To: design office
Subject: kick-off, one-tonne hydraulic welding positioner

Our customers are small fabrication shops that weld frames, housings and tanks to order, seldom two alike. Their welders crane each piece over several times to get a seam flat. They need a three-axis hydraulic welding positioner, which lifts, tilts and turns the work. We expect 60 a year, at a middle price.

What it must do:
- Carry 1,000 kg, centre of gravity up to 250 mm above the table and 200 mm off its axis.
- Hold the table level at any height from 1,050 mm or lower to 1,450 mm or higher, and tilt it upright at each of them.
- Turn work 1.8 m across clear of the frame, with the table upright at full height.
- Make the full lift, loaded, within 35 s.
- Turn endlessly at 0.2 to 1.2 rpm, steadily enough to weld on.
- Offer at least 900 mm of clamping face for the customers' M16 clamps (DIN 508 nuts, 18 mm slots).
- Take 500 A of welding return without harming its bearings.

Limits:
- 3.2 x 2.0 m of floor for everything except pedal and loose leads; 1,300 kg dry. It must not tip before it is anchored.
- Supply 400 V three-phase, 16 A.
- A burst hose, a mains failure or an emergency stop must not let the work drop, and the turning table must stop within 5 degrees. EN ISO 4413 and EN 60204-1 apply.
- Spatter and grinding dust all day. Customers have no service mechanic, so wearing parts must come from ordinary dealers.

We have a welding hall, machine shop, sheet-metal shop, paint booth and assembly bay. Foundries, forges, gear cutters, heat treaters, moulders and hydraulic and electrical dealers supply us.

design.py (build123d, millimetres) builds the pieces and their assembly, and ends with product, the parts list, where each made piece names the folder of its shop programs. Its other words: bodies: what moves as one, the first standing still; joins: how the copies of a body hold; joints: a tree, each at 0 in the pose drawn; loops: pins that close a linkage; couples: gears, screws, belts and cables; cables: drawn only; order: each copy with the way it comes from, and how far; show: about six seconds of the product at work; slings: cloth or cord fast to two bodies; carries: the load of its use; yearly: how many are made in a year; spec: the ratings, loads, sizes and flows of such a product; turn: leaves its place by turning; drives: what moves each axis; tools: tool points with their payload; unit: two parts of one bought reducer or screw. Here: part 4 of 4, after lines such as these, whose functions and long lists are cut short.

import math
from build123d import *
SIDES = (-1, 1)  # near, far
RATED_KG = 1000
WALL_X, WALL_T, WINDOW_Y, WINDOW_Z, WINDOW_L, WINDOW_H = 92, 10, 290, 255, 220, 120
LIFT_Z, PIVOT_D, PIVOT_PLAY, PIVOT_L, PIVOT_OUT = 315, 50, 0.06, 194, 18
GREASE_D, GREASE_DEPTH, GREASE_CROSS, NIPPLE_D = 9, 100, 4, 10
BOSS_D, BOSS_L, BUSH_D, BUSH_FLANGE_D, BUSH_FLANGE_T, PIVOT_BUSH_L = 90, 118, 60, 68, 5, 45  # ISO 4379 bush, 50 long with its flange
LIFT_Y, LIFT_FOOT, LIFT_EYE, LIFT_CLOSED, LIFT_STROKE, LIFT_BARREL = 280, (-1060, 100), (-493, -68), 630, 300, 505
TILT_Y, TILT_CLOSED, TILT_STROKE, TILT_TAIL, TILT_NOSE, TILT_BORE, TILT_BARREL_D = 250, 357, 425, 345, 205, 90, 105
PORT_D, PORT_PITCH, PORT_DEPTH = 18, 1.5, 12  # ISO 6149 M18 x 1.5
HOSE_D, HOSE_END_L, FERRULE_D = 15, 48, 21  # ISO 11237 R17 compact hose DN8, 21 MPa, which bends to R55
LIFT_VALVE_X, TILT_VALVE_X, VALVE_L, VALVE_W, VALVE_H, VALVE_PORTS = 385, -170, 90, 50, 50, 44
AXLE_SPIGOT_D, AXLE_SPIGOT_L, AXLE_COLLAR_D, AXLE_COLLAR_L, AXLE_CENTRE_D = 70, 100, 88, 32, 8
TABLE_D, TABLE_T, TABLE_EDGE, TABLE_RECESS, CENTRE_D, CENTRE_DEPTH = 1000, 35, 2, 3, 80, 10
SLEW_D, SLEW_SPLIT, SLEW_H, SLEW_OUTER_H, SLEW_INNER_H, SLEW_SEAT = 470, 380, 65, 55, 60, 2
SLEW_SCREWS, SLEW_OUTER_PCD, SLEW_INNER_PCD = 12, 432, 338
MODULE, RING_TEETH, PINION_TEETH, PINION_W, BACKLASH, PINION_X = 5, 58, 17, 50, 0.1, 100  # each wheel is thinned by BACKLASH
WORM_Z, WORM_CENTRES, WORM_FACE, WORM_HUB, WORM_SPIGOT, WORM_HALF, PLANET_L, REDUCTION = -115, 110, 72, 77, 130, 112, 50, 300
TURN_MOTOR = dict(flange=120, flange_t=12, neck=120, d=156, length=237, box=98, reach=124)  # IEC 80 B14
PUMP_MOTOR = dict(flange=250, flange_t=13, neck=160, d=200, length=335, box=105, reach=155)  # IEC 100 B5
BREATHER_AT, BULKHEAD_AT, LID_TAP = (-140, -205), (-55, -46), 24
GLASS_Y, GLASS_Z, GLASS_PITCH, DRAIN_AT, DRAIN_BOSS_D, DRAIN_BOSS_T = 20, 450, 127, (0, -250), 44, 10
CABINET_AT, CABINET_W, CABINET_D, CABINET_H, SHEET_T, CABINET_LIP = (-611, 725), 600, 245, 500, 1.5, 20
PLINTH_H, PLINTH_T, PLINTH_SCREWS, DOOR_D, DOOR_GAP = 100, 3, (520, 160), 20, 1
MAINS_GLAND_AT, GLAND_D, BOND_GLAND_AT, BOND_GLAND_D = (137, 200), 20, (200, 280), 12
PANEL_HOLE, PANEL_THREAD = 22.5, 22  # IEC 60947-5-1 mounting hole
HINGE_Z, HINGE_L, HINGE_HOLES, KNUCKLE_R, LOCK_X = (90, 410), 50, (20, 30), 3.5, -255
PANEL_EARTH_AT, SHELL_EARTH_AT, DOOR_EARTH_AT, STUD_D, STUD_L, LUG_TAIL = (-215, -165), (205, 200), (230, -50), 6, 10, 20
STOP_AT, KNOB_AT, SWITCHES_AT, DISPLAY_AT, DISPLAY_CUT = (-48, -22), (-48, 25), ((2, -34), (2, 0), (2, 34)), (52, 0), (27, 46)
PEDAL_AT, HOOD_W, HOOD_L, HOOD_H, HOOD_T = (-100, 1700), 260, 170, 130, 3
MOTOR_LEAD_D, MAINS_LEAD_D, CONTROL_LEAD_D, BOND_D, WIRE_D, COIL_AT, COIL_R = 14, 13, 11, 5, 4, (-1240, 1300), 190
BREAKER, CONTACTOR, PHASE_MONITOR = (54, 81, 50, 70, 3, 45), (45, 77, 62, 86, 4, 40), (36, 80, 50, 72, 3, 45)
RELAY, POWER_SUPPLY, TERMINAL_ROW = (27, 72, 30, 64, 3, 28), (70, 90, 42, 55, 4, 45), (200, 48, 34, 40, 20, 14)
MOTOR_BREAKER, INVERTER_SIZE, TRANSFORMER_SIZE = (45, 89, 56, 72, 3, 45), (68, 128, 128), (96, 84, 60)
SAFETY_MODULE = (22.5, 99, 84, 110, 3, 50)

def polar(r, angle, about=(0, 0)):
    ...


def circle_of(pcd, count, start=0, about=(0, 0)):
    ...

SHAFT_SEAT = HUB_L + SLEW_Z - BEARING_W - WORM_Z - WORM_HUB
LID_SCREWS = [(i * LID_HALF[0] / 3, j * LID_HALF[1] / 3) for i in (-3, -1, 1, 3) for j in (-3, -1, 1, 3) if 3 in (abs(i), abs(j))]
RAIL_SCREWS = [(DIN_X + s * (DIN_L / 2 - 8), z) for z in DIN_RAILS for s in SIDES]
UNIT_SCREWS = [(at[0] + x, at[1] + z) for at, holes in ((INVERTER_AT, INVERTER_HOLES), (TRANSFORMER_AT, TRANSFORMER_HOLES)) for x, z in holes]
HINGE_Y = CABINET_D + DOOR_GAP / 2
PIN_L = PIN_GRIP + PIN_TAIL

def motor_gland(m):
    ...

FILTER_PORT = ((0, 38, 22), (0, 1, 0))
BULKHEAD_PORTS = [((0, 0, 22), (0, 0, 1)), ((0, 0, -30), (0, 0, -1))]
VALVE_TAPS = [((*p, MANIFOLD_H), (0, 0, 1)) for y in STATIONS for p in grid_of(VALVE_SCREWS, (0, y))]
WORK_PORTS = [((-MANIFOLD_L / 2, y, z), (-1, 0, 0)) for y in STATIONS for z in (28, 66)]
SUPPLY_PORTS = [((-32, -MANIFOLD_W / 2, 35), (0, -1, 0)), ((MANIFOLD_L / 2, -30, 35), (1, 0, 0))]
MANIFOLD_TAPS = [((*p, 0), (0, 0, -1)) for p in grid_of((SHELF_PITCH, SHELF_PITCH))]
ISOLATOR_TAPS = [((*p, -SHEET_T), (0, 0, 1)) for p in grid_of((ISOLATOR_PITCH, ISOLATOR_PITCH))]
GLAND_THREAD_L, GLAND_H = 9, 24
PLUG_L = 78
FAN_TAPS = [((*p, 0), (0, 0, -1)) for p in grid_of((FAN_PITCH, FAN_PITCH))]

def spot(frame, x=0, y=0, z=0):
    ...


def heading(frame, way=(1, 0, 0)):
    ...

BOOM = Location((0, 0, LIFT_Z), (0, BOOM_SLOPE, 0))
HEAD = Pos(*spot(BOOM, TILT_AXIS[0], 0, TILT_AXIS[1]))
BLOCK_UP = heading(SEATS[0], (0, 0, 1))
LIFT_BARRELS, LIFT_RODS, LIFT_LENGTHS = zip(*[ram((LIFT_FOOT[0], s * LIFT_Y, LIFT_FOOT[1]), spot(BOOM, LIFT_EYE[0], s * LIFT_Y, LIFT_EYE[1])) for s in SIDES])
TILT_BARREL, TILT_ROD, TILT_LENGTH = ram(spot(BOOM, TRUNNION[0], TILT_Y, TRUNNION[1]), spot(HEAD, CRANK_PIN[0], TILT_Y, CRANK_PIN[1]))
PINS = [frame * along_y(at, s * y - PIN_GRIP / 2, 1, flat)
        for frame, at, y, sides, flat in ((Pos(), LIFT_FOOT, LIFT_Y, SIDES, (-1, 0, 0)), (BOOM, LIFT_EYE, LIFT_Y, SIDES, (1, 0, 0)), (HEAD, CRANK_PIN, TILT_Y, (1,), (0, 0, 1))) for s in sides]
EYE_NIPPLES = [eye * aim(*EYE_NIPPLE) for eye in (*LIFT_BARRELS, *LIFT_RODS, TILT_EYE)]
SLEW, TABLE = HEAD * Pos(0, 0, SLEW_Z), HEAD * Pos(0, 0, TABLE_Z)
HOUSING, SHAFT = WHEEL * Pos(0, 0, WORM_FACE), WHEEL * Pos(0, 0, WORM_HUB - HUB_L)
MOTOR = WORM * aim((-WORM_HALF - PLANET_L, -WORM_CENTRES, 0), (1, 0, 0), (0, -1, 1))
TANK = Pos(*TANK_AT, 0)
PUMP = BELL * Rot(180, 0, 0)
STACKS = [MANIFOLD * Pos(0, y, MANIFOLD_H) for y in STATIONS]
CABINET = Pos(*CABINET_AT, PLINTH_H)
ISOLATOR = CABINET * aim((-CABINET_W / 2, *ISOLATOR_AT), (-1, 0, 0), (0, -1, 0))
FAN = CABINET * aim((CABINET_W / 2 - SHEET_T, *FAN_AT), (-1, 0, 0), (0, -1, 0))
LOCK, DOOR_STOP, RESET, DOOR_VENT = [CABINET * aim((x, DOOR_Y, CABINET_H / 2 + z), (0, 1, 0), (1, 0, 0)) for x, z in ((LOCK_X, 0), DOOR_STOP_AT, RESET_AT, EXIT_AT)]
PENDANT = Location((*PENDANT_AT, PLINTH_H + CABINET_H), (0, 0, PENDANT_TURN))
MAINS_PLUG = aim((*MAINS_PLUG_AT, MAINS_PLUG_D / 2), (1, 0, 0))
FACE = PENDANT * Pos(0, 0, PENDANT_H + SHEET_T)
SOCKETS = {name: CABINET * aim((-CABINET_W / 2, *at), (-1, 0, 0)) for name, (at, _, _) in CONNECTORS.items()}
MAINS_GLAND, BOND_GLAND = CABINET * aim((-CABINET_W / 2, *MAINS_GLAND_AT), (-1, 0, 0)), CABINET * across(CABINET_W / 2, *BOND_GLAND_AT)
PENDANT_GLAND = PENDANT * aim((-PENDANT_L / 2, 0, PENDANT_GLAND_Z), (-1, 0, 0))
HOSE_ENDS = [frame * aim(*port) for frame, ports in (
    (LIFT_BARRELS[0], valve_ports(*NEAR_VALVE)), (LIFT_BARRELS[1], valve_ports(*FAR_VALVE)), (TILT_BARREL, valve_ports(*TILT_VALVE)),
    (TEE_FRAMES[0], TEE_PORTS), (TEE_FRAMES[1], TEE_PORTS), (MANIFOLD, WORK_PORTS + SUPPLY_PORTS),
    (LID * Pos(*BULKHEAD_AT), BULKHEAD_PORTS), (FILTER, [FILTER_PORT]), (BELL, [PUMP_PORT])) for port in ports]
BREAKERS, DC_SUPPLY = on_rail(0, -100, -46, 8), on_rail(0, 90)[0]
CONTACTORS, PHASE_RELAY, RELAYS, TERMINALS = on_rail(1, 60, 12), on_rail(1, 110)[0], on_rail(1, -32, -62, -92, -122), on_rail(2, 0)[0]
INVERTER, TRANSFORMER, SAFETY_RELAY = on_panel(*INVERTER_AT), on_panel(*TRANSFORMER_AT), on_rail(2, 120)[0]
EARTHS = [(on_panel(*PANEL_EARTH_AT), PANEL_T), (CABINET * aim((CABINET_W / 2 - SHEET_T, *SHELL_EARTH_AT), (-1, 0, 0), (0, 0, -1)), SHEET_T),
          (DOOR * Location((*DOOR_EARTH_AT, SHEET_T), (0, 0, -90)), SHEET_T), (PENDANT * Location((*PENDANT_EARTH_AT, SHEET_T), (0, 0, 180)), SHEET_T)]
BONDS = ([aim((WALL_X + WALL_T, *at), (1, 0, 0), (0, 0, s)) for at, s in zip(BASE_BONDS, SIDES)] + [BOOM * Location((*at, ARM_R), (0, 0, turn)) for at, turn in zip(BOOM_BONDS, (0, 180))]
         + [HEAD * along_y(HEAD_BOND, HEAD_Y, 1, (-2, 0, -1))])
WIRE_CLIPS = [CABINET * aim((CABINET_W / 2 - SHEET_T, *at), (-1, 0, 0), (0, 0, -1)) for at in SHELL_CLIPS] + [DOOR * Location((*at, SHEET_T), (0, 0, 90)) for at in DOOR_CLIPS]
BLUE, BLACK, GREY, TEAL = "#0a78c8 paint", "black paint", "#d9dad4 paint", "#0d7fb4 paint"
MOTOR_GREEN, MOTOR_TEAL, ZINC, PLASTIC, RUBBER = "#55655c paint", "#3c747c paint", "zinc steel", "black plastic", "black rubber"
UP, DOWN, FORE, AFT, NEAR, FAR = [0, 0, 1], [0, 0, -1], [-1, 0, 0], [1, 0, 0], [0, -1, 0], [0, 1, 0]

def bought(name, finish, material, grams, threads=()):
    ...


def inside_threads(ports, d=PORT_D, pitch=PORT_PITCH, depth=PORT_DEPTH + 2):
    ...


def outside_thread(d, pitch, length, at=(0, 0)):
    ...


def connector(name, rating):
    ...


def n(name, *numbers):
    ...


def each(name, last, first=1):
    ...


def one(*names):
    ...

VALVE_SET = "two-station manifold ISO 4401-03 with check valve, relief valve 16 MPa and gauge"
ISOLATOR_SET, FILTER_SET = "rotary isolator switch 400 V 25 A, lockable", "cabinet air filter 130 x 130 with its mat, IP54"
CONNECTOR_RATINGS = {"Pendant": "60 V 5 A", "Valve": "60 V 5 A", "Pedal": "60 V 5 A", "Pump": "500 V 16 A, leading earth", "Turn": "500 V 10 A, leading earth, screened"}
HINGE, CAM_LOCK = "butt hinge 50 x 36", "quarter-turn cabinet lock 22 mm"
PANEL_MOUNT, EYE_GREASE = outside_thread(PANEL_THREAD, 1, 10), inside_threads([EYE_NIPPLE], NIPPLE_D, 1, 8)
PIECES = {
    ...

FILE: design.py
    "Manifold": bought(VALVE_SET, BLACK, "aluminium", 7000, inside_threads(WORK_PORTS + SUPPLY_PORTS) + inside_threads(MANIFOLD_TAPS, 8, 1.25, 16) + inside_threads(VALVE_TAPS, 5, 0.8, 14)),
    "Valve stack": bought("4/3 solenoid valve ISO 4401-03, float centre, coils 24 V 29 W, on a double meter-in throttle", BLACK, "steel", 3000),
    "Pressure gauge": bought(VALVE_SET, "stainless steel", "steel", 220),
    "Breather": bought("filler breather M24 with sealing ring", "chrome", "steel", 250, outside_thread(LID_TAP, 1.5, 14)),
    "Bulkhead": bought("hydraulic bulkhead fitting M24 with sealing ring, ports M18 x 1.5", ZINC, "steel", 170, outside_thread(LID_TAP, 1.5, 30) + inside_threads(BULKHEAD_PORTS)),
    "Return filter": bought("tank-top return filter 25 micron with flange gasket, port M18 x 1.5", BLACK, "aluminium", 700, inside_threads([FILTER_PORT])),
    "Level glass": bought("oil level glass 127 with M10 studs and their seals", "clear", "acrylic", 160, [t for s in SIDES for t in outside_thread(10, 1.5, 16, (s * GLASS_PITCH / 2, 0))]),
    "Drain plug": bought("drain plug M18 x 1.5 with sealing ring", ZINC, "steel", 55, outside_thread(PORT_D, PORT_PITCH, DRAIN_BOSS_T)),
    "Isolator plate": bought(ISOLATOR_SET, "#f2c200 plastic", "ABS", 30),
    "Isolator knob": bought(ISOLATOR_SET, "#d02818 plastic", "ABS", 25),
    "Isolator body": bought(ISOLATOR_SET, PLASTIC, "PA6", 140, inside_threads(ISOLATOR_TAPS, 4, 0.7, 14)),
    **{piece: entry for name, rating in CONNECTOR_RATINGS.items() for piece, entry in connector(name, rating).items()},
    "Mains gland": bought("cable gland M20 x 1.5 for 13 mm cable, IP68", "chrome", "brass", 35, outside_thread(GLAND_D, 1.5, GLAND_THREAD_L)),
    "Pendant gland": bought("cable gland M20 x 1.5 for 11 mm cable, IP68", PLASTIC, "PA6", 10, outside_thread(GLAND_D, 1.5, GLAND_THREAD_L)),
    "Bond gland": bought("cable gland M12 x 1.5 for 5 mm cable, IP68", PLASTIC, "PA6", 4, outside_thread(BOND_GLAND_D, 1.5, GLAND_THREAD_L)),
    "Gland nut": bought("gland lock nut M20 x 1.5", ZINC, "steel", 7, inside_threads([((0, 0, 5), UP)], GLAND_D, 1.5, 5)),
    "Bond gland nut": bought("gland lock nut M12 x 1.5", ZINC, "steel", 3, inside_threads([((0, 0, 5), UP)], BOND_GLAND_D, 1.5, 5)),
    "Panel nut": bought("panel nut M22 x 1", ZINC, "steel", 7, inside_threads([((0, 0, 5), UP)], PANEL_THREAD, 1, 5)),
    "Stop button": bought("emergency stop button 22 mm, two break contacts 24 V 6 A", "#d02818 plastic", "PA6", 60, PANEL_MOUNT),
    "Reset button": bought("push button 22 mm, one make contact 24 V 6 A", "#1c4fa0 plastic", "PA6", 40, PANEL_MOUNT),
    "Speed knob": bought("potentiometer 10 kOhm with knob, 22 mm", PLASTIC, "PA6", 35, PANEL_MOUNT),
    "Axis switch": bought("selector switch 22 mm, three positions, spring return, 24 V 6 A", PLASTIC, "PA6", 50, PANEL_MOUNT),
    "Speed display": bought("panel meter 48 x 29, 0 to 10 V, supply 24 V", "#501414 plastic", "PC", 20),
    "Door lock": bought(CAM_LOCK, "chrome", "zinc", 70, PANEL_MOUNT),
    "Lock tongue": bought(CAM_LOCK, ZINC, "steel", 18),
    "Hinge frame leaf": bought(HINGE, "stainless steel", "steel", 20),
    "Hinge door leaf": bought(HINGE, "stainless steel", "steel", 18),
    "Cabinet fan": bought("fan 120 x 38, 24 V 5 W", PLASTIC, "PA6", 260, inside_threads(FAN_TAPS, 4, 0.7, 14)),
    "Air filter": bought(FILTER_SET, "grey plastic", "ABS", 90),
    "Filter mat": bought(FILTER_SET, "white fabric", "felt", 4),
    "Door seal": bought("self-adhesive EPDM foam strip 14 x 5", RUBBER, "foam", 22),
    "DIN rail": bought("DIN rail TH35-7.5 x 300", ZINC, "steel", 105),
    "Wire duct": bought("slotted wire duct 30 x 50 x 300, self-adhesive", "grey plastic", "PVC", 130),
    "Control breaker": bought("circuit breaker 3-pole 400 V D1", "white plastic", "PA6", 340),
    "Motor breaker": bought("motor-protective circuit breaker 400 V, 4 to 6.3 A", "grey plastic", "PA6", 260),
    "Inverter breaker": bought("circuit breaker 3-pole 400 V C6", "white plastic", "PA6", 340),
    "DC supply": bought("DIN-rail power supply 230 V to 24 V 3.8 A, current-limited", "dark grey plastic", "PC", 270),
    "Contactor": bought("contactor 400 V 9 A, coil 24 V, with mirror contact and auxiliary make contact", "grey plastic", "PA6", 320),
    "Phase relay": bought("phase sequence relay 400 V", "white plastic", "PA6", 130),
    "Safety relay": bought("two-channel safety relay 24 V with monitored reset, three contacts 6 A", "#f2c200 plastic", "PA6", 190),
    "Valve relay": bought("plug-in relay 24 V 5 A on its socket", "#d98a1e plastic", "PC", 80),
    "Terminal row": bought("terminal strip, 20 ways 400 V 24 A, with earth terminals", "grey plastic", "PA6", 260),
    "Inverter": bought("vector frequency inverter 400 V 0.75 kW 2.5 A, 150% for 60 s, with safe torque off, brake relay 250 V 2 A and PTC input", "dark grey plastic", "PC", 900),
    "Transformer": bought("control transformer 400 V to 230 V 160 VA with secondary fuse", "dark grey paint", "steel", 2700),
    "Foot switch": bought("double foot switch under a hood, 24 V 6 A", BLACK, "aluminium", 2200),
    "Mains plug": bought("five-pole mains plug IEC 60309, 400 V 16 A", "#d02818 plastic", "PA6", 180),
    "Grease nipple": bought("grease nipple DIN 71412 A M10 x 1", ZINC, "steel", 7, outside_thread(NIPPLE_D, 1, 5.5)),
    "Circlip": bought("circlip DIN 471 35 x 1.5", "blackened steel", "spring steel", 4),
    "Drive rivet": bought("round-head grooved pin ISO 8746 3 x 6", ZINC, "steel", 0.5),
    "Lock washer": bought("wedge lock washer M12", ZINC, "steel", 3),
    "Keeper washer": bought("wedge lock washer M12", BLUE, "steel", 3),
    "Brush washer": bought("wedge lock washer M8", BLUE, "steel", 1.3),
    "Bell spacer": bought("support washer DIN 988 S 13 x 19 x 1.5", "steel", "steel", 1.8),
    "Bonded seal": bought("bonded seal M8, 8.7 x 14 x 1, nitrile, 400 bar", ZINC, "steel", 0.6),
    "Window trim": bought("steel-cored edge protection strip for 10 mm plate", RUBBER, "rubber EPDM", 70),
    "Door strap": bought("polyester cord lanyard 3 x 640 with two metal eyelets", "black fabric", "fabric", 6),
    "Wire clip": bought("self-adhesive cable clip 4 mm", "white plastic", "PA6", 1),
    "Earth lug": bought("serrated ring terminal lug M6, 2.5 mm2", "tin", "copper", 2),
    "Bond lug": bought("ring terminal lug M6, 6 mm2", "tin", "copper", 2),
    "Panel spacer": bought("spacer sleeve 12 x 6.4 x 10", ZINC, "steel", 6),
    # socket screws are class 10.9, and go in with thread locker
    **{name: {"bought": size} for size, names in {
        "ISO4017 M12x20": ["Shoe bolt"], "ISO4017 M12x25": ["Keeper bolt"], "ISO4017 M12x55": ["Pump bolt"], "ISO4017 M8x16": ["Brush bolt", "Filter bolt"], "ISO4017 M8x20": ["Lid bolt", "Manifold bolt"],
        "ISO4762 M5x80": ["Valve screw"], "ISO4762 M8x25": ["Trunnion screw"], "ISO4762 M12x25": ["Housing screw"], "ISO4762 M12x60": ["Ring screw"],
        "ISO4762 M12x35": ["Block screw", "Reducer screw", "Shaft screw", "Table screw"],
        "DIN1587 M12": ["Pump nut"], "ISO4032 M10": ["Glass nut"], "ISO4032 M6": ["Gear panel nut", "Plinth nut", "Earth nut", "Bond nut", "Strap nut"], "ISO4035 M12": ["Brush nut"], "ISO4032 M4": ["Vent nut"],
        "ISO7045 M4x6": ["Rail screw", "Hinge screw"], "ISO7045 M4x8": ["Gear screw", "Face screw"], "ISO7045 M4x20": ["Vent screw"], "ISO7045 M4x25": ["Isolator screw", "Fan screw"],
        "ISO7045 M6x10": ["Plinth screw"], "ISO7045 M6x20": ["Panel screw"],
        "CLINCH M4": ["Clinch nut"], "STUD M6x10": ["Earth stud", "Bond stud", "Strap stud"], "ISO7089 M8": ["Lid spacer"], "ISO2338 12x35": ["Dowel"]}.items() for name in names},
}
PIECES["Circlip"]["flexible"] = True
for name in ("Keeper bolt", "Shoe bolt", "Trunnion screw", "Block screw", "Brush bolt"):
    PIECES[name]["finish"] = BLUE  # touched up after assembly

# The two arms: outer plate, inner plate and what is welded between them
ARMS = [("Badge arm plate-1", "Arm plate-1"), ("Arm plate-3", "Arm plate-2")]
ARM_FILLS = [[f"{name}-{k}" for name in ("Arm back", "Rear rib", "Knee rib", "Front rib", "Arm nose", "Block seat", "Pivot boss")] for k in (1, 2)]
CHEEKS, HEAD_SIDES = one("Chart cheek", "Cheek"), one("Data head side", "Head side")
LIFT_VALVES = one("Near lift valve", "Far lift valve")
MODULES = [(one("Control breaker", "Motor breaker", "Inverter breaker", "DC supply"), 1), (each("Contactor", 2) + one("Phase relay") + each("Valve relay", 4), 2), (one("Terminal row", "Safety relay"), 3)]
PANEL_CLINCH, SHELL_CLINCH, DOOR_CLINCH = each("Clinch nut", 10), each("Clinch nut", 14, 11), each("Clinch nut", 18, 15)
SOCKET_NUTS, CONTROL_NUTS, DOOR_NUTS = each("Panel nut", 5), each("Panel nut", 10, 6), each("Panel nut", 13, 11)
BOND_PARTS = ("Bond stud", "Bond lug", "Bond nut")

BODIES = {
    "base": [],  # with it count the power pack, cabinet and pedal, which stand free on the floor
    "boom": [*ARMS[0], *ARMS[1], *ARM_FILLS[0], *ARM_FILLS[1], *each("Pivot bush", 4), *each("Pivot shim", 4), *one("Boom beam", "Upper beam"), *each("Beam pad", 2), *each("Boom ear", 4),
             *each("Trunnion bracket", 2), *each("Bracket gusset", 2), *each("Trunnion pin", 2), *each("Trunnion screw", 8), *each("Block base", 2), *each("Block web", 8),
             *each("Block barrel", 2), *each("Swivel race", 2), *each("Dowel", 4), *each("Block screw", 8), "Badge-1", *each("Drive rivet", 12, 9),
             *each("Bracket shoe", 2), *each("Shoe gusset", 2), *each("Shoe bolt", 4),
             *[copy for name in ("Clevis pad", "Grease nipple", "Cylinder pin", "Pin stop", "Circlip", "Lift eye ball", *BOND_PARTS) for copy in n(name, 3, 4)]],
    "head": [*HEAD_SIDES, *one("Deck", "Head front", "Head back", "Pinion housing", "Worm case", "Planetary stage", "Turn motor", "Turn motor cowl", "Turn motor brake", "Turn motor fan", "Bearing outer ring",
                               "Slewing outer ring", "Brush holder", "Brush tab", "Brush washer", "Brush bolt", "Brush liner", "Brush spring", "Brush", "Warning sign", "Data plate", "Tilt eye ball"),
             *each("Head stringer", 2), *each("Crank ear", 2), *each("Stub axle", 2), *each("Axle spacer", 2), *each("Swivel ball", 2), *each("Housing screw", 4), *each("Reducer screw", 4),
             *each("Ring screw", SLEW_SCREWS), *each("Brush nut", 2), *each("Drive rivet", 8), *[f"{name}-5" for name in ("Cylinder pin", "Pin stop", "Circlip", "Grease nipple", *BOND_PARTS)]],
    "table": [*one("Table", "Slewing inner ring"), *each("Table screw", SLEW_SCREWS)],
    "pinion": one("Pinion shaft", "Key", "Bearing inner ring", "End washer", "Lock washer", "Shaft screw", "Worm wheel"),
    "rotor": one("Turn motor rotor"),
    "near lift barrel": ["Lift barrel-1", "Grease nipple-6", LIFT_VALVES[0], *n("Hose end", 1, 2), *each("Hose tee", 2), *each("Hose end", 12, 7)],  # the tees hang in their hoses and swing with both barrels
    "near lift rod": ["Lift rod-1", "Lift rod eye-1", "Grease nipple-8"],
    "far lift barrel": ["Lift barrel-2", "Grease nipple-7", LIFT_VALVES[1], *n("Hose end", 3, 4)],
    "far lift rod": ["Lift rod-2", "Lift rod eye-2", "Grease nipple-9"],
    "tilt barrel": [*one("Tilt barrel", "Tilt valve"), *each("Trunnion bush", 2), *n("Hose end", 5, 6)],
    "tilt rod": [*one("Tilt rod", "Tilt rod eye"), "Grease nipple-10"],
    "door": [*one("Cabinet door", "Door seal", "Door lock", "Reset button"), "Stop button-2", *DOOR_NUTS, *each("Hinge door leaf", 2), *each("Hinge screw", 8, 5), *DOOR_CLINCH,
             "Earth stud-3", "Earth lug-3", "Earth nut-3", "Strap stud-2", "Strap nut-2", *n("Wire clip", 3, 4), "Air filter-2", "Filter mat-2", *each("Vent screw", 4), *each("Vent nut", 4)],
    "latch": one("Lock tongue"),
}


def joined(how, piece, *others):
    return [[piece, other, how] for other in others]


JOINS = joined("weld", "Spine-1", *one("Cross member", "Platform")) + joined("weld", "Rear wall-1", "Platform-1", *CHEEKS) + joined("weld", "Platform-1", *each("Platform rib", 4))
for k in (1, 2):
    pair = (2 * k - 1, 2 * k)
    JOINS += joined("weld", f"Rail-{k}", *one("Cross member", "Platform", "Rear wall"), CHEEKS[k - 1], f"Toe cap-{k}", f"Rail cap-{k}", *n("Foot", k, k + 2), *n("Lifting lug", k, k + 2))
    JOINS += joined("weld", f"Inner cheek-{k}", *one("Platform", "Rear wall"))
    JOINS += joined("weld", f"Clevis pad-{k}", "Cross member-1", *n("Foot ear", *pair)) + joined("weld", f"Clevis pad-{k + 2}", "Boom beam-1", *n("Boom ear", *pair))
    JOINS += [join for plate in ARMS[k - 1] for join in joined("weld", plate, *ARM_FILLS[k - 1])] + joined("weld", ARMS[k - 1][1], "Boom beam-1", f"Beam pad-{k}")
    JOINS += joined("press", f"Pivot boss-{k}", *n("Pivot bush", *pair)) + joined("press", f"Block seat-{k}", *n("Dowel", *pair))
    JOINS += [join for web in each("Block web", 4 * k, 4 * k - 3) for join in joined("weld", web, f"Block base-{k}", f"Block barrel-{k}")]
    JOINS += joined("weld", f"Block base-{k}", f"Block barrel-{k}") + joined("press", f"Block barrel-{k}", f"Swivel race-{k}") + joined("press", f"Stub axle-{k}", f"Swivel ball-{k}")
    JOINS += joined("weld", "Upper beam-1", f"Beam pad-{k}", f"Trunnion bracket-{k}", f"Bracket gusset-{k}") + joined("weld", f"Trunnion bracket-{k}", f"Bracket gusset-{k}")
    JOINS += joined("weld", f"Trunnion bracket-{k}", f"Bracket shoe-{k}", f"Shoe gusset-{k}") + joined("weld", f"Bracket shoe-{k}", f"Shoe gusset-{k}")
    JOINS += joined("weld", HEAD_SIDES[k - 1], *one("Deck", "Head front", "Head back"), f"Stub axle-{k}") + joined("weld", "Deck-1", f"Crank ear-{k}")
    JOINS += joined("weld", f"Head stringer-{k}", *one("Deck", "Head back"), f"Stub axle-{k}")
    JOINS += joined("weld", "Tank rim-1", f"Rim skirt-{k}") + joined("weld", "Tank back-1", f"Tank hook-{k}") + joined("weld", "Tank front-1", f"Tank hook-{k + 2}")
JOINS += joined("weld", "Deck-1", *one("Head front", "Head back")) + joined("weld", "Brush holder-1", "Brush tab-1") + joined("press", "Brush holder-1", "Brush liner-1")
JOINS += joined("press", "Pinion shaft-1", *one("Bearing inner ring", "Key"))
JOINS += [[plate, f"Pin stop-{k}", "weld"] for k, plate in enumerate([*n("Foot ear", 1, 3), *n("Boom ear", 1, 3), "Crank ear-1"], 1)]
JOINS += [[plate, f"Bond stud-{k}", "weld"] for k, plate in enumerate(["Rear wall-1"] * 2 + ["Arm back-2"] * 2 + ["Head side-1"], 1)]
for k, plate in enumerate(one("Head front", "Data head side", "Badge arm plate", "Chart cheek")):
    JOINS += joined("press", plate, *each("Drive rivet", 4 * k + 4, 4 * k + 1))
JOINS += joined("weld", "Tank front-1", *one("Tank back", "Tank floor", "Tank rim")) + joined("weld", "Tank back-1", *one("Tank floor", "Tank rim"))
JOINS += joined("weld", "Tank floor-1", "Drain boss-1") + joined("weld", "Valve post-1", *one("Tank lid", "Valve shelf")) + joined("weld", "Tank lid-1", *each("Pump nut", 4))
JOINS += joined("weld", "Cabinet shell-1", *one("Cabinet floor", "Cabinet roof"), *each("Door rim", 2)) + joined("glue", "Gear panel-1", *each("Wire duct", 2))
JOINS += [join for modules, row in MODULES for join in joined("snap", f"DIN rail-{row}", *modules)]
for k, (sheet, nuts) in enumerate(zip(one("Gear panel", "Cabinet shell", "Cabinet door", "Pendant case"), (PANEL_CLINCH, SHELL_CLINCH, DOOR_CLINCH, [])), 1):
    JOINS += joined("press", sheet, *nuts, f"Earth stud-{k}")  # nuts and studs clinch themselves into the sheet
JOINS += [["Cabinet floor-1", "Strap stud-1", "press"], ["Cabinet door-1", "Strap stud-2", "press"]]  # clinched likewise
JOINS += joined("glue", "Cabinet shell-1", *n("Wire clip", 1, 2)) + joined("glue", "Cabinet door-1", *n("Wire clip", 3, 4), "Door seal-1")
JOINS += joined("tie", "Door strap-1", *each("Strap stud", 2))  # its eyelets lie under the nuts
JOINS += joined("weld", "Pendant case-1", *each("Guard stay", 4), *each("Pendant post", 4)) + joined("weld", "Pendant guard-1", *each("Guard stay", 4))
JOINS += joined("snap", "Pendant face-1", "Speed display-1") + joined("rests", "Pendant case-1", "Cabinet roof-1")

LIFT_RANGE, TILT_RANGE = [-23, 17.4], [-29.1, 107.4]  # from stroke end to stroke end; the table stands level or upright at any height
JOINTS = [
    {"name": "lift", "type": "hinge", "on": "base", "moves": "boom", "at": spot(BOOM), "axis": FAR, "range": LIFT_RANGE},
    {"name": "tilt", "type": "hinge", "on": "boom", "moves": "head", "at": spot(HEAD), "axis": NEAR, "range": TILT_RANGE},
    {"name": "turn", "type": "hinge", "on": "head", "moves": "table", "at": spot(SLEW, z=SLEW_H / 2), "axis": UP},
    {"name": "pinion", "type": "hinge", "on": "head", "moves": "pinion", "at": spot(SHAFT, z=SHAFT_SEAT), "axis": UP},
    {"name": "rotor", "type": "hinge", "on": "head", "moves": "rotor", "at": spot(MOTOR), "axis": AFT},
    {"name": "door", "type": "hinge", "on": "base", "moves": "door", "at": spot(CABINET, CABINET_W / 2 + KNUCKLE_R, HINGE_Y, HINGE_Z[0]), "axis": DOWN, "range": [0, 110],
     "after": {"latch": 90}, "holds_by": one("Lock tongue", "Cabinet shell")},  # its strap ends the swing
    {"name": "latch", "type": "hinge", "on": "door", "moves": "latch", "at": spot(LOCK), "axis": FAR, "range": [0, 90], "holds_by": one("Door lock", "Lock tongue")},
]
LOOPS = []
for name, on, works, barrel, rod, length, closed, stroke in (
        ("near lift", "base", "boom", LIFT_BARRELS[0], LIFT_RODS[0], LIFT_LENGTHS[0], LIFT_CLOSED, LIFT_STROKE),
        ("far lift", "base", "boom", LIFT_BARRELS[1], LIFT_RODS[1], LIFT_LENGTHS[1], LIFT_CLOSED, LIFT_STROKE),
        ("tilt", "boom", "head", TILT_BARREL, TILT_ROD, TILT_LENGTH, TILT_CLOSED, TILT_STROKE)):
    JOINTS += [{"name": f"{name} swing", "type": "hinge", "on": on, "moves": f"{name} barrel", "at": spot(barrel), "axis": FAR},
               {"name": f"{name} stroke", "type": "slide", "on": f"{name} barrel", "moves": f"{name} rod", "at": spot(barrel), "axis": heading(barrel),
                "range": [round(closed - length, 1), round(closed + stroke - length, 1)]}]
    LOOPS += [{"between": [f"{name} rod", works], "at": spot(rod), "axis": FAR}]


def put(copies, way=UP, travel=60, frame=Pos()):
    return [{"put": [copies] if isinstance(copies, str) else list(copies), "from": heading(frame, way), "travel": travel}]


def by_path(copies, *moves):
    return [{"put": [copies] if isinstance(copies, str) else list(copies), "path": [list(move) for move in moves]}]


def in_turn(copies, way=UP, travel=60, frame=Pos()):
    return [step for copy in copies for step in put(copy, way, travel, frame)]


def from_both_sides(copies, travel=60, inward=False):
    """The first half of the copies comes from the near side, the rest from the far side."""
    half = len(copies) // 2
    return put(copies[:half], FAR if inward else NEAR, travel) + put(copies[half:], NEAR if inward else FAR, travel)


def group(name, steps, way=UP, travel=60, frame=Pos()):
    return [{"group": name, "steps": steps}] + put("@" + name, way, travel, frame)


def screwed_in(name, places, first=1, travel=16):
    return [step for k, place in enumerate(places, first) for step in put(f"{name}-{k}", UP, travel, place)]


def pinned(*numbers):
    return [step for k in numbers for step in put(f"Cylinder pin-{k}", DOWN, PIN_L + 2, PINS[k - 1]) + put(f"Circlip-{k}", UP, 12, PINS[k - 1])]


def earthed(k):
    return put(f"Earth stud-{k}", DOWN, STUD_L + 2, EARTHS[k - 1][0]) + in_turn([f"Earth lug-{k}", f"Earth nut-{k}"], UP, STUD_L + 2, EARTHS[k - 1][0])


def bonded(*numbers):
    return [step for k in numbers for step in in_turn([f"{name}-{k}" for name in BOND_PARTS], UP, STUD_L + 2, BONDS[k - 1])]


def clevis(k, ears, way, frame=Pos()):
    """A clevis is welded and reamed through on the bench, and only then welded to its frame."""
    return group(f"clevis {k}", put(f"Clevis pad-{k}") + put(ears, way, 40, frame) + put(f"Pin stop-{k}", NEAR, 10), way, 40, frame)


BASE_STEPS = (put(each("Foot", 4)) + put(each("Rail", 2)) + put(each("Toe cap", 2)) + put(each("Rail cap", 2), AFT)
              + group("platform", put("Platform-1") + put(each("Platform rib", 4), DOWN, 120), UP, 130)
              + in_turn(one("Cross member", "Spine"), UP, 130) + put(CHEEKS) + put("Rear wall-1", AFT) + put(each("Inner cheek", 2))
              + put(n("Lifting lug", 1, 3), NEAR) + put(n("Lifting lug", 2, 4), FAR) + clevis(1, n("Foot ear", 1, 2), AFT) + clevis(2, n("Foot ear", 3, 4), AFT) + bonded(1, 2)
              + [{"put": ["Window trim-1"], "in_place": "wound"}]  # a strip, pushed on round the window's edge
              + put("Load chart-1", NEAR, 10) + put(each("Drive rivet", 16, 13), NEAR, 10))
BOOM_STEPS = put(one("Boom beam", "Upper beam")) + from_both_sides(each("Beam pad", 2))
for (outer, inner), fill, way in zip(ARMS, ARM_FILLS, (NEAR, FAR)):
    BOOM_STEPS += put(inner, way) + in_turn(fill[:5], way) + put(outer, way) + put(fill[5], BLOCK_UP) + put(fill[6], way, BOSS_L + 10)
BOOM_STEPS += (clevis(3, n("Boom ear", 1, 2), FORE, BOOM) + clevis(4, n("Boom ear", 3, 4), FORE, BOOM) + put(each("Trunnion bracket", 2), UP, 130, BOOM) + put(each("Bracket gusset", 2), UP, 130, BOOM)
               + put(each("Bracket shoe", 2), FORE, 50, BOOM) + put(each("Shoe gusset", 2), FORE, 50, BOOM) + put(each("Shoe bolt", 4), FORE, 50, BOOM)
               + bonded(3, 4) + put(n("Pivot bush", 1, 3), NEAR) + put(n("Pivot bush", 2, 4), FAR) + put(each("Dowel", 4), BLOCK_UP, 30) + put("Badge-1", NEAR, 10) + put(each("Drive rivet", 12, 9), NEAR, 10))
HEAD_STEPS = (put("Deck-1") + put(each("Crank ear", 2), DOWN) + put("Pin stop-5", NEAR, 10) + from_both_sides(HEAD_SIDES) + put("Head front-1", FORE) + put("Head back-1", AFT) + put(each("Head stringer", 2), DOWN, 170)
              + from_both_sides(each("Stub axle", 2), AXLE_SPIGOT_L + 5) + bonded(5) + put("Grease nipple-5", DOWN, 15) + put("Warning sign-1", FORE, 10) + put(each("Drive rivet", 4), FORE, 10) + put("Data plate-1", NEAR, 10) + put(each("Drive rivet", 8, 5), NEAR, 10))
DRIVE_STEPS = (put(one("Worm case", "Worm wheel", "Planetary stage", "Turn motor", "Turn motor cowl", "Turn motor brake", "Turn motor fan", "Turn motor rotor")) + put("Pinion housing-1") + put(each("Reducer screw", 4), UP, 130)
               + group("pinion shaft", put("Pinion shaft-1") + put(one("Bearing inner ring", "Bearing outer ring"), DOWN, 260) + put("Key-1", AFT, 12, SHAFT), UP, 280)
               + in_turn(one("End washer", "Lock washer"), DOWN, 20) + put("Shaft screw-1", DOWN, 40))
BRUSH_STEPS = (put("Brush holder-1") + put("Brush tab-1", AFT, 20) + put("Brush liner-1", UP, 110) + put("Brush spring-1", UP, 80) + put("Brush-1", UP, 150) + in_turn(each("Brush nut", 2), DOWN, 24))
HEAD_STEPS += (group("table drive", DRIVE_STEPS, DOWN, 200) + put(each("Housing screw", 4), UP, 40) + put(one("Slewing outer ring", "Slewing inner ring"), UP, 80) + put(each("Ring screw", SLEW_SCREWS), UP, 80))
for k, way in ((1, NEAR), (2, FAR)):
    inward = [0, -way[1], 0]
    HEAD_STEPS += put(f"Axle spacer-{k}", way, 70) + group(
        f"bearing block {k}", put(f"Block base-{k}") + put(f"Block barrel-{k}", BLOCK_UP) + put(n("Block web", 4 * k - 3, 4 * k - 2), inward, 20) + put(n("Block web", 4 * k - 1, 4 * k), way, 20)
        + put([f"Swivel race-{k}", f"Swivel ball-{k}"], inward, 60) + put(f"Grease nipple-{k + 2}", BLOCK_UP, 15), way, 110)
TANK_STEPS = (put("Tank front-1") + put("Tank floor-1", UP, 410) + put("Tank back-1", [0.707, 0.707, 0]) + put("Drain boss-1", DOWN, 20) + put("Tank rim-1") + in_turn(each("Rim skirt", 2), DOWN, 20)
              + put(n("Tank hook", 1, 2), AFT, 20) + put(n("Tank hook", 3, 4), FORE, 20) + put("Drain plug-1", DOWN, 20) + put("Level glass-1", FORE, 30) + by_path(each("Glass nut", 2), (100, 0, 0), (0, 0, 300)) + put("Lid gasket-1") + put(each("Lid spacer", len(LID_SCREWS)), UP, 10))
LID_STEPS = (in_turn(one("Tank lid", "Valve post", "Valve shelf")) + put(each("Pump nut", 4), DOWN, 20) + put(one("Manifold", "Pressure gauge")) + put(each("Manifold bolt", 4), DOWN, 25)
             + put(each("Valve stack", 2)) + put(each("Valve screw", 8), UP, 130) + put("Bell gasket-1", UP, 10) + put(each("Bell spacer", 4), UP, 10)
             + put(one("Pump motor", "Pump motor cowl", "Pump motor rotor", "Bell housing", "Pump coupling", "Gear pump", "Strainer"), UP, 420)
             + [step for k, p in enumerate(circle_of(100, 4, 45), 1) for step in by_path(f"Pump bolt-{k}", (0, 0, 58), (*p, 0))] + put(one("Breather", "Bulkhead"), UP, 40)
             + put("Return filter-1", UP, 260) + put(n("Bonded seal", 13, 14), UP, 10) + put(each("Filter bolt", 2), UP, 20) + screwed_in("Hose end", HOSE_ENDS[12:], 13))
PANEL_STEPS = (put("Gear panel-1") + put(PANEL_CLINCH, NEAR, 5) + earthed(1) + put([*each("DIN rail", 3), *each("Wire duct", 2), *one("Inverter", "Transformer")], FAR, 20)
               + put([*each("Rail screw", len(RAIL_SCREWS)), *each("Gear screw", len(UNIT_SCREWS))], FAR, 20)
               + [step for modules, _ in MODULES for step in put(modules, FAR, 20)])
DOOR_STEPS = (put("Cabinet door-1") + put(DOOR_CLINCH, FORE, 5) + earthed(3) + put("Strap stud-2", FAR, 12) + put([*n("Wire clip", 3, 4), "Door seal-1"], NEAR, 25)
              + put(["Door lock-1", "Reset button-1", "Stop button-2"], FAR, 40) + put(DOOR_NUTS, NEAR, 40) + put("Lock tongue-1", NEAR, 10)
              + put(["Air filter-2", "Filter mat-2"], FAR, 15) + put(each("Vent screw", 4), FAR, 25) + put(each("Vent nut", 4), NEAR, 10) + put("Door strap-1", NEAR, 12) + put("Strap nut-2", NEAR, 12))

CABINET_STEPS = (put("Cabinet shell-1") + put(SHELL_CLINCH, FORE, 5) + put("Cabinet floor-1", DOWN) + put("Strap stud-1", DOWN, 12) + put("Cabinet roof-1") + in_turn(each("Door rim", 2), FAR, 20) + put("Plinth-1", DOWN)
                 + by_path(each("Plinth screw", 4), (0, 0, 40), (0, CABINET_D, 0)) + put(each("Plinth nut", 4), DOWN, 15) + put(each("Panel screw", 4), NEAR, 25) + put(each("Panel spacer", 4), FAR, 25)
                 + group("gear panel", PANEL_STEPS, FAR, 280) + earthed(2) + by_path(n("Wire clip", 1, 2), (-40, 0, 0), (0, 90, 0)) + put(each("Gear panel nut", 4), FAR, 15)
                 + put("Cabinet fan-1", FORE, 20) + put(["Air filter-1", "Filter mat-1"], AFT, 15) + put(each("Fan screw", 4), AFT, 30) + put("Bond gland-1", AFT, 15) + put("Bond gland nut-1", FORE, 15)
                 + put("Isolator body-1", AFT, 20) + put(one("Isolator plate", "Isolator knob"), FORE, 20) + put(each("Isolator screw", 4), FORE, 25)
                 + put([*[f"{name} socket-1" for name in SOCKETS], "Mains gland-1"], FORE, 20) + put([*SOCKET_NUTS, "Gland nut-1"], AFT, 20) + [{"group": "door", "steps": DOOR_STEPS}] + by_path("@door", (13, 0, 0), (0, 120, 0))
                 + [step for k in (1, 2) for step in put([f"Hinge frame leaf-{k}", f"Hinge door leaf-{k}"], AFT, 10)] + put(each("Hinge screw", 8), AFT, 10)
                 + put("Strap nut-1", UP, 12)  # the door is hung, and its strap hooked on, while it stands open
                 + put([f"{name} plug-1" for name in SOCKETS], FORE, 20))
FACE_STEPS = put("Pendant face-1") + put([*one("Stop button", "Speed knob", "Speed display"), *each("Axis switch", 3)], UP, 40) + put(CONTROL_NUTS, DOWN, 40)
PENDANT_STEPS = (put("Pendant case-1") + put(n("Guard stay", 1, 2), FAR, 10, PENDANT) + put(n("Guard stay", 3, 4), NEAR, 10, PENDANT) + put("Pendant guard-1") + put(each("Pendant post", 4), UP, 75) + earthed(4)
                 + put("Pendant gland-1", FORE, 20, PENDANT) + put("Gland nut-2", AFT, 20, PENDANT) + group("pendant face", FACE_STEPS, UP, 80) + put(each("Face screw", 4), UP, 12))
# Each weldment is welded, bored and painted before anything is pressed, riveted or screwed to it; the order lists both as one run
ORDER = (BASE_STEPS + [step for k in (1, 2) for step in put([*n("Lift barrel", k), *n("Lift rod", k), *n("Lift rod eye", k), *n("Lift eye ball", k, k + 2), LIFT_VALVES[k - 1]], AFT, 100, LIFT_BARRELS[0])] + pinned(1, 2)
         + screwed_in("Grease nipple", EYE_NIPPLES[:4], 6, 8) + group("boom", BOOM_STEPS, UP, 300) + put(each("Pivot shim", 4), UP, 160) + from_both_sides(each("Pivot pin", 2), PIVOT_L)
         + put(each("Keeper", 2), DOWN, 20) + from_both_sides(each("Keeper washer", 4), 10) + from_both_sides(each("Keeper bolt", 4), 30) + from_both_sides(each("Grease nipple", 2), 15) + pinned(3, 4)
         + put([*one("Tilt barrel", "Tilt rod", "Tilt rod eye", "Tilt eye ball", "Tilt valve"), *each("Trunnion bush", 2)], UP, 150, BOOM) + screwed_in("Grease nipple", EYE_NIPPLES[4:], 10, 8)
         + from_both_sides(each("Trunnion pin", 2), 50) + from_both_sides(each("Trunnion screw", 8), 30)
         + group("head", HEAD_STEPS, BLOCK_UP, 400) + put(each("Block screw", 8), BLOCK_UP, 40) + by_path("Cylinder pin-5", (0, -PIN_L - 2, 0), (0, 0, -100)) + put("Circlip-5", FAR, 12)
         + group("brush", BRUSH_STEPS, FORE, 30) + in_turn(one("Brush washer", "Brush bolt"), FORE, 20) + put("Table-1") + put(each("Table screw", SLEW_SCREWS), UP, 50)
         + screwed_in("Hose end", HOSE_ENDS[:6]) + put(each("Hose tee", 2), FORE) + screwed_in("Hose end", HOSE_ENDS[6:12], 7)
         + group("power pack", TANK_STEPS + group("tank lid", LID_STEPS, UP, 400) + put(each("Bonded seal", len(LID_SCREWS)), UP, 10) + put(each("Lid bolt", len(LID_SCREWS)), UP, 25), AFT, 100)
         + group("cabinet", CABINET_STEPS, FAR, 100) + group("pendant", PENDANT_STEPS) + put(one("Foot switch", "Mains plug")))


def end(body, frame, at=(0, 0, 0), way=UP):
    """A cable's end: its body, its place and the way the cable leaves."""
    return body, Vector(spot(frame, *at)), Vector(heading(frame, way))


def via(body, frame, *points):
    return [(body, Vector(spot(frame, *p))) for p in points]


def on_floor(d, *points):
    return via("base", Pos(), *[p if len(p) == 3 else (*p, d / 2) for p in points])


def course(first, stations, last):
    """Body, place and heading at each station of a cable."""
    places = [first[1], *[p for _, p in stations], last[1]]
    ways = [first[2], *[(c - b).normalized() + (b - a).normalized() for a, b, c in zip(places, places[1:], places[2:])], -last[2]]
    return list(zip([first[0], *[body for body, _ in stations], last[0]], places, [way.normalized() for way in ways]))


def laid(d, stations, finish=RUBBER):
    return {"d": d, "finish": finish, "through": [[body, [round(v, 1) for v in p], [round(v, 3) for v in way]] for body, p, way in stations]}


def cable(d, first, stations, last, finish=RUBBER):
    return laid(d, course(first, stations, last), finish)


def two_arcs(a, u, b, v):
    """The two circular arcs that lead from a, heading u, to b, heading v; the second runs back from b."""
    chord = b - a
    along = chord.dot(u + v)
    reach = chord.length ** 2 / (along + math.sqrt(along ** 2 + 2 * (1 - u.dot(v)) * chord.length ** 2))
    middle = (a + b + (u - v) * reach) / 2
    return TangentArc(a, middle, tangent=u).edge(), TangentArc(b, middle, tangent=-v).edge()


def hose(first, stations, last):
    """Between two stations that move as one, a hose lies in circular arcs."""
    nodes = course(first, stations, last)
    through = nodes[:1]
    for (body, a, u), (onto, b, v) in zip(nodes, nodes[1:]):
        if body == onto or (body, onto) == ("near lift barrel", "far lift barrel"):
            out, back = two_arcs(a, u, b, v)
            through += [(body, out @ (k / 3), out % (k / 3)) for k in (1, 2, 3)] + [(onto, back @ (k / 3), -(back % (k / 3))) for k in (2, 1)]
        through.append((onto, b, v))
    return laid(HOSE_D, through)


def mouth(k, body="base"):
    return end(body, HOSE_ENDS[k - 1], (0, 0, HOSE_END_L))


def plug(name):
    return end("base", SOCKETS[name], (0, 0, PLUG_L))


def socket(name, pin=0):
    return end("base", SOCKETS[name], (*polar(8.5, 30 * pin), -16), DOWN)


def sheath(frame):
    """Where a cable leaves its gland."""
    return end("base", frame, (0, 0, GLAND_H))


def core(frame, k=0):
    """Where one of its cores comes out behind the sheet."""
    return end("base", frame, (*polar(4, 30 * k), -GLAND_THREAD_L), DOWN)


def lug(face, body="base"):
    return end(body, face, (LUG_TAIL, 0, 3), (3, 0, 1))


def clipped(k, body):
    return via(body, WIRE_CLIPS[k - 1], *[(x, 0, 4.5) for x in (-20, 0, 20)])


def terminal(frame, module, side, pole=0):
    width, height, shoulder, _, poles, nose = module
    return end("base", frame, ((pole + 0.5 - poles / 2) * width / poles, side * (height + nose) / 4, shoulder + 1))


def jumper(first, last, finish, d=WIRE_D, loop=60):
    """A wire that arches from terminal to terminal."""
    middle = (first[1] + last[1]) / 2 + (first[2] + last[2]) * loop / 2
    return cable(d, first, [(first[0], middle)], last, finish)


def round_plinth(d, first_z, turns, out):
    """Spare cable wound round the cabinet's foot, from its narrow front along its back; it stays under the door."""
    x, y = CABINET_W / 2 + out, CABINET_D + DOOR_D
    lap = [(-x - 8, 30), (20 - x, 5 - out), (0, -out - 12), (x - 20, 5 - out), (x + 8, 30), (x + 8, y - 30), (x - 20, y + out - 5), (0, y + out + 12), (20 - x, y + out - 5), (-x - 8, y - 30)]
    points = (lap * (turns + 1))[:len(lap) * turns + 3]
    heights = [first_z - (first_z - d / 2) * k / len(points) for k in range(len(points))]
    return via("base", Pos(*CABINET_AT, 0), *[(*p, min(z, PLINTH_H - 2 * d) if p[1] > y else z) for p, z in zip(points, heights)])


def coil(d, centre, r, turns):
    return on_floor(d, *[(*polar(r * (1 + 0.22 * math.sin(0.55 * k)), -45 * k, polar(40, 17 * k, centre)), d / 2 + 0.14 * d * k) for k in range(8 * turns)])


# No hose bends tighter than R55 anywhere in the ranges of lift and tilt
HOSES = []
for k, (port, tee, side) in enumerate(((13, 9, -1), (14, 12, 1))):
    y = 14 * side
    run = on_floor(HOSE_D, (500 - 30 * k, 375 + y, 720 + 30 * k), (400 - 30 * k, 320 + y, 400), (WALL_X + 70, WINDOW_Y - 50 + y, WINDOW_Z), (WALL_X - 60, WINDOW_Y - 70 + y, WINDOW_Z + 10))
    over = via("boom", BOOM, (-200, 70 + y, 50), (-310, 30 + y, 66), (-398, 10 + y, -10 - 10 * k))
    HOSES += [hose(mouth(port), run + over, mouth(tee, "near lift barrel"))]
HOSES += [hose(mouth(tee, "near lift barrel"), [], mouth(valve, f"{side} lift barrel")) for tee, valve, side in ((7, 2, "near"), (8, 4, "far"), (10, 1, "near"), (11, 3, "far"))]
for k, (port, valve) in enumerate(((15, 5), (16, 6))):
    y = 14 * (2 * k - 1)
    run = on_floor(HOSE_D, (500 - 30 * k, 435 + y, 720 + 30 * k), (400 - 30 * k, 390 + y, 400), (WALL_X + 70, WINDOW_Y + 40 + y, WINDOW_Z), (WALL_X - 60, WINDOW_Y + 20 + y, WINDOW_Z + 10))
    up = via("boom", BOOM, (-130, 360 + y, 50), (-300, 385 + y, 170)) + via("tilt barrel", TILT_BARREL, (TILT_VALVE_X - 110 + 30 * k, -170 - 15 * k, (TILT_BARREL_D + VALVE_H) / 2))
    HOSES += [hose(mouth(port), run + up, mouth(valve, "tilt barrel"))]
HOSES += [hose(mouth(17), [], mouth(19)), hose(mouth(18), via("base", TANK, (180, 220, 810), (170, 310, 730)), mouth(21)),
          hose(mouth(22), via("base", TANK, (60, 85, 440), (-5, 70, 350), (-50, -20, 390)), mouth(20))]

COIL_PLUGS = [end("base", stack, (s * 62, 0, 114)) for stack in STACKS for s in SIDES]
LEADS = [
    cable(MOTOR_LEAD_D, end("head", MOTOR, motor_gland(TURN_MOTOR), AFT), via("head", HEAD, (-50, -275, -135), (-30, -300, -250)) + on_floor(
        MOTOR_LEAD_D, (-990, -330, 560), (-950, -390, 370), (-905, -500, 215), (-880, -615, 150), (-900, -665, 40), (-1000, -690), (-1250, -715), (-1560, -730), (-1790, -690), (-1800, -480), (-1640, -265),
        (-1505, -50), (-1480, 200), (-1630, 380), (-1800, 490), (-1800, 650), (-1655, 740), (-1340, 880), (-1130, 830, 40), (-1085, 800, 180)), plug("Turn")),
    cable(MOTOR_LEAD_D, plug("Pump"), on_floor(MOTOR_LEAD_D, (-1065, 850, 205), (-1020, 820, 150)) + round_plinth(MOTOR_LEAD_D, 140, 2, 30) + on_floor(
        MOTOR_LEAD_D, (-200, 720), (200, 700), (400, 560), (440, 300), (445, 190, 120), (450, 160, 540), (510, 150, 665), (620, 115, 680), (745, 15, 672), (860, -45, 668), (965, -55, 672), (1010, -25, 715)), end("base", PUMP, motor_gland(PUMP_MOTOR), AFT)),
    cable(CONTROL_LEAD_D, plug("Valve"), on_floor(CONTROL_LEAD_D, (-1060, 775, 250), (-1020, 770, 150)) + round_plinth(CONTROL_LEAD_D, 120, 2, 48) + on_floor(
        CONTROL_LEAD_D, (-200, 690), (300, 670), (620, 630, 90), (690, 625, 600), (705, 540, 1010)), COIL_PLUGS[2]),
    *[jumper(COIL_PLUGS[a], COIL_PLUGS[b], RUBBER, 6, 50) for a, b in ((2, 3), (3, 1), (1, 0))],
    cable(CONTROL_LEAD_D, plug("Pendant"), on_floor(CONTROL_LEAD_D, (-1070, 950, 230), (-1060, 1050, 60), (-1010, 1200)) + coil(CONTROL_LEAD_D, COIL_AT, COIL_R, 5)[::-1] + on_floor(
        CONTROL_LEAD_D, (-980, 1180, 90), (-900, 1130, 400), (-830, 1070, 590)), sheath(PENDANT_GLAND)),
    cable(CONTROL_LEAD_D, plug("Pedal"), on_floor(CONTROL_LEAD_D, (-1060, 960, 180), (-1010, 1060, 30), (-850, 1130), (-620, 1180), (-400, 1290, 20), (-160, 1460)),
          end("base", Pos(*PEDAL_AT, 0), (0, -HOOD_L / 2, 18), NEAR)),
    cable(MAINS_LEAD_D, sheath(MAINS_GLAND), on_floor(MAINS_LEAD_D, (-1030, 870, 285), (-1100, 900, 200), (-1130, 1000, 50), (-1000, 1150, 24), (-750, 1270), (-400, 1290), (-250, 1150)),
          end("base", MAINS_PLUG, way=DOWN)),
]

POWER, CONTROL, RETURN, EARTH = "black plastic", "#1c4fa0 plastic", "white plastic", "#8fb41e plastic"
ISOLATOR_IN, ISOLATOR_OUT = [end("base", ISOLATOR, (0, s * 14, -SHEET_T - 58), DOWN) for s in SIDES]
INVERTER_IN, INVERTER_OUT, INVERTER_SET, INVERTER_OFF = [end("base", INVERTER, (x, -52, INVERTER_SIZE[2])) for x in (-21, -7, 7, 21)]
INVERTER_BRAKE_IN, INVERTER_BRAKE_OUT = [end("base", INVERTER, (x, -58, INVERTER_SIZE[2])) for x in (14, 0)]
DOOR_STOP_BACK = end("door", DOOR_STOP, (0, 0, -36), DOWN)
PRIMARY, SECONDARY = [end("base", TRANSFORMER, (0, s * 18, 84)) for s in SIDES]
WIRES = [
    jumper(core(MAINS_GLAND), ISOLATOR_IN, POWER), jumper(ISOLATOR_OUT, terminal(BREAKERS[0], BREAKER, 1), POWER),
    jumper(terminal(BREAKERS[0], BREAKER, 1, 1), terminal(BREAKERS[1], MOTOR_BREAKER, 1, 2), POWER), jumper(terminal(BREAKERS[1], MOTOR_BREAKER, 1), terminal(BREAKERS[2], BREAKER, 1, 1), POWER),
    jumper(terminal(BREAKERS[0], BREAKER, -1, 2), PRIMARY, POWER), jumper(SECONDARY, terminal(DC_SUPPLY, POWER_SUPPLY, -1), POWER, loop=110),
    *[jumper(terminal(a, size, -1), terminal(b, CONTACTOR, 1), POWER) for a, size, b in zip(BREAKERS[1:], (MOTOR_BREAKER, BREAKER), CONTACTORS[::-1])],
    jumper(terminal(BREAKERS[2], BREAKER, -1, 2), terminal(PHASE_RELAY, PHASE_MONITOR, 1), POWER),
    jumper(terminal(CONTACTORS[0], CONTACTOR, -1), INVERTER_IN, POWER, loop=90), jumper(INVERTER_OUT, socket("Turn"), POWER, loop=120),
    jumper(terminal(CONTACTORS[1], CONTACTOR, -1), socket("Pump"), POWER, loop=120), jumper(SECONDARY, socket("Turn", 3), POWER, loop=110),
    jumper(SECONDARY, terminal(CONTACTORS[0], CONTACTOR, 1, 2), POWER, loop=90), jumper(terminal(CONTACTORS[0], CONTACTOR, -1, 2), INVERTER_BRAKE_IN, POWER, loop=110),
    jumper(INVERTER_BRAKE_OUT, socket("Turn", 9), POWER, loop=120),
    jumper(terminal(DC_SUPPLY, POWER_SUPPLY, 1, 3), terminal(TERMINALS, TERMINAL_ROW, 1, 2), CONTROL, loop=140),
    cable(WIRE_D, terminal(DC_SUPPLY, POWER_SUPPLY, 1), via("base", CABINET, (120, 160, 430), (200, 180, 270), (210, 135, 170)), end("base", FAN, (0, 0, 36)), CONTROL),
    jumper(terminal(PHASE_RELAY, PHASE_MONITOR, -1), terminal(TERMINALS, TERMINAL_ROW, 1, 4), CONTROL), jumper(INVERTER_SET, terminal(TERMINALS, TERMINAL_ROW, 1), CONTROL, loop=100),
    *[jumper(terminal(a, CONTACTOR, -1, 3), terminal(TERMINALS, TERMINAL_ROW, 1, 6 + 2 * k), CONTROL) for k, a in enumerate(CONTACTORS)],
    *[jumper(terminal(a, RELAY, -1, 1), terminal(TERMINALS, TERMINAL_ROW, 1, 10 + 2 * k), CONTROL) for k, a in enumerate(RELAYS)],
    *[jumper(terminal(TERMINALS, TERMINAL_ROW, -1, pole), socket(name), CONTROL, loop=90) for name, pole in (("Pendant", 4), ("Valve", 14), ("Pedal", 9))],
    *[jumper(terminal(SAFETY_RELAY, SAFETY_MODULE, 1, pole), last, CONTROL, loop=80)
      for pole, last in enumerate((INVERTER_OFF, terminal(TERMINALS, TERMINAL_ROW, 1, 3), terminal(TERMINALS, TERMINAL_ROW, 1, 5)))],
    cable(WIRE_D, terminal(SAFETY_RELAY, SAFETY_MODULE, -1), via("base", CABINET, (130, 160, 110), (170, 190, 300), (250, 190, 440)) + clipped(2, "base")
          + via("base", CABINET, (255, 215, 310)) + clipped(4, "door"), DOOR_STOP_BACK, CONTROL), jumper(DOOR_STOP_BACK, end("door", RESET, (0, 0, -36), DOWN), CONTROL, loop=30),
    *[jumper(terminal(TERMINALS, TERMINAL_ROW, -1, 19 - pole), last, EARTH, loop=90)
      for pole, last in enumerate((core(MAINS_GLAND, 6), *[socket(name, 6) for name in ("Pump", "Turn", "Pendant")]))],
    *[jumper(terminal(TERMINALS, TERMINAL_ROW, 1, 19 - pole), lug(face), EARTH, loop=70) for pole, (face, _) in enumerate(EARTHS[:2])],
    cable(WIRE_D, terminal(TERMINALS, TERMINAL_ROW, 1, 17), via("base", CABINET, (0, 150, 150), (250, 185, 185)) + clipped(1, "base") + via("base", CABINET, (255, 215, 45)) + clipped(3, "door"),
          lug(EARTHS[2][0], "door"), EARTH),
    jumper(core(PENDANT_GLAND, 6), lug(EARTHS[3][0]), EARTH, 2, 8),
    *[jumper(core(PENDANT_GLAND, k + 3 * s), end("base", FACE, (x, y + s * 5, -depth), DOWN), CONTROL if s > 0 else RETURN, 2, 22)
      for k, ((x, y), depth) in enumerate(((STOP_AT, 36), (KNOB_AT, 30), *[(p, 36) for p in SWITCHES_AT], (DISPLAY_AT, 20))) for s in SIDES],
]
BONDING = [
    cable(BOND_D, terminal(TERMINALS, TERMINAL_ROW, 1, 16), via("base", CABINET, (20, 170, 200), (200, 195, 270)), end("base", BOND_GLAND, (0, 0, -GLAND_THREAD_L), DOWN), EARTH),
    cable(BOND_D, sheath(BOND_GLAND), on_floor(BOND_D, (-220, 915, 300), (-170, 880, 40), (-60, 800), (180, 715), (240, 620, 30), (170, 560, 165)), lug(BONDS[0]), EARTH),
    cable(BOND_D, lug(BONDS[1]), on_floor(BOND_D, (120, 515, 460), (60, 515, 560)), lug(BONDS[2], "boom"), EARTH),
    cable(BOND_D, lug(BONDS[3], "boom"), via("boom", BOOM, (-1055, 450, 160)) + via("head", HEAD, (10, 442, -105)), lug(BONDS[4], "head"), EARTH),  # its bight pays out as the head tilts
]

product = {
    "name": "Three-axis hydraulic welding positioner, one tonne",
    "yearly": 60,
    "pieces": PIECES,
    "bodies": BODIES,
    "joins": JOINS,
    "joints": JOINTS,
    "loops": LOOPS,
    "slings": [["Door strap-1", "base", "door"]],
    "couples": [{"follows": "pinion", "drive": "turn", "ratio": RING_TEETH / PINION_TEETH, "between": one("Pinion shaft", "Slewing inner ring")},
                {"follows": "rotor", "drive": "pinion", "ratio": REDUCTION, "between": one("Turn motor rotor", "Worm wheel"), "unit": True}],
    # Lift and tilt are rated at the shortest lever of their range, within the relief valve's 16 MPa: on its 85 mm the tilt cylinder pulls 6,490 N m and pushes 8,570.
    # Two cylinders share the lift, and the near one is named; the brakes are the counterbalance valves and the table motor's spring-applied brake
    "drives": [{"joint": "lift", "by": one("Lift barrel", "Lift rod"), "rated": 30000, "peak": 36000, "speed": 1.5, "brake": True},
               {"joint": "tilt", "by": one("Tilt barrel", "Tilt rod"), "rated": 5500, "peak": 6400, "speed": 4, "brake": True},
               {"joint": "turn", "by": one("Turn motor", "Turn motor rotor"), "rated": 2350, "peak": 2790, "speed": 8.2, "brake": True}],
    "tools": [{"on": "Table-1", "at": spot(TABLE, z=TABLE_T), "payload_kg": RATED_KG}],
    "carries": [{"on": ["Table-1"], "newtons": 9.81 * RATED_KG}],
    # Rails: 400 V 3-phase 16 A from the mains plug, through its gland and the isolator; 230 V 0.7 A from the control breaker and transformer; 24 V 3.8 A from the DC supply.
    # Pump motor, 4.9 A: motor breaker, contactor 2, pump plug. Table motor, 2 A and 3 A peak: inverter breaker, contactor 1, inverter (3.7 A peak, with overload trip), turn plug.
    # The turn plug also carries 230 V 0.1 A to that motor's forced fan, and its PTC back to the inverter, whose vector control makes up the slip at welding speeds.
    # That motor's brake, 230 V 0.1 A: transformer, make contact of contactor 1, the inverter's brake relay, turn plug. It is lifted only while the inverter drives, and falls in on a stop or a loss of mains.
    # Four valve coils, 1.2 A each and two at a time: a relay each, valve plug. Contactor and relay coils 0.7 A. Cabinet fan, 0.2 A: DC supply.
    # Pendant plug: three hold-to-run axis switches to the relays and the inverter, speed knob and display to the inverter's analogue terminals. Pedal plug: the inverter's run inputs. There are no encoders.
    # Both stop buttons, on pendant and door, lie in the safety relay's two channels. Its contacts feed the inverter's safe torque off and, through the phase relay, both contactor coils and all valve relays.
    # After a stop or a loss of mains it closes only on the reset button, and only if both contactors have opened; the inverter then waits for a new run command.
    # Earth: from the mains lead to the terminal row; from there to a stud each on panel, shell and door, through the plugs to pendant and motor frames, and by 6 mm2 leads to base, boom and head.
    # Oil, 7 L/min at up to 16 MPa: strainer, pump, manifold, two hoses to each axis, and back through the return filter. The pump runs only while a valve relay is in.
    "cables": HOSES + LEADS + WIRES + BONDING,
    "order": ORDER,
    "show": [{"move": {"lift": -20, "tilt": -20}, "seconds": 1.2}, {"move": {"lift": 12, "tilt": 12}, "seconds": 1.2}, {"move": {"tilt": 102}, "seconds": 1.2},
             {"move": {"turn": 180}, "seconds": 1.2, "steady": True}, {"move": {"lift": 0, "tilt": 0}, "seconds": 1.2}],
    "spec": {"grams": 1150000, "volts": 400, "watts": 3100, "loads": [{"in": "Tank lid-1", "bar": 0.02}]},  # the tank breathes
}
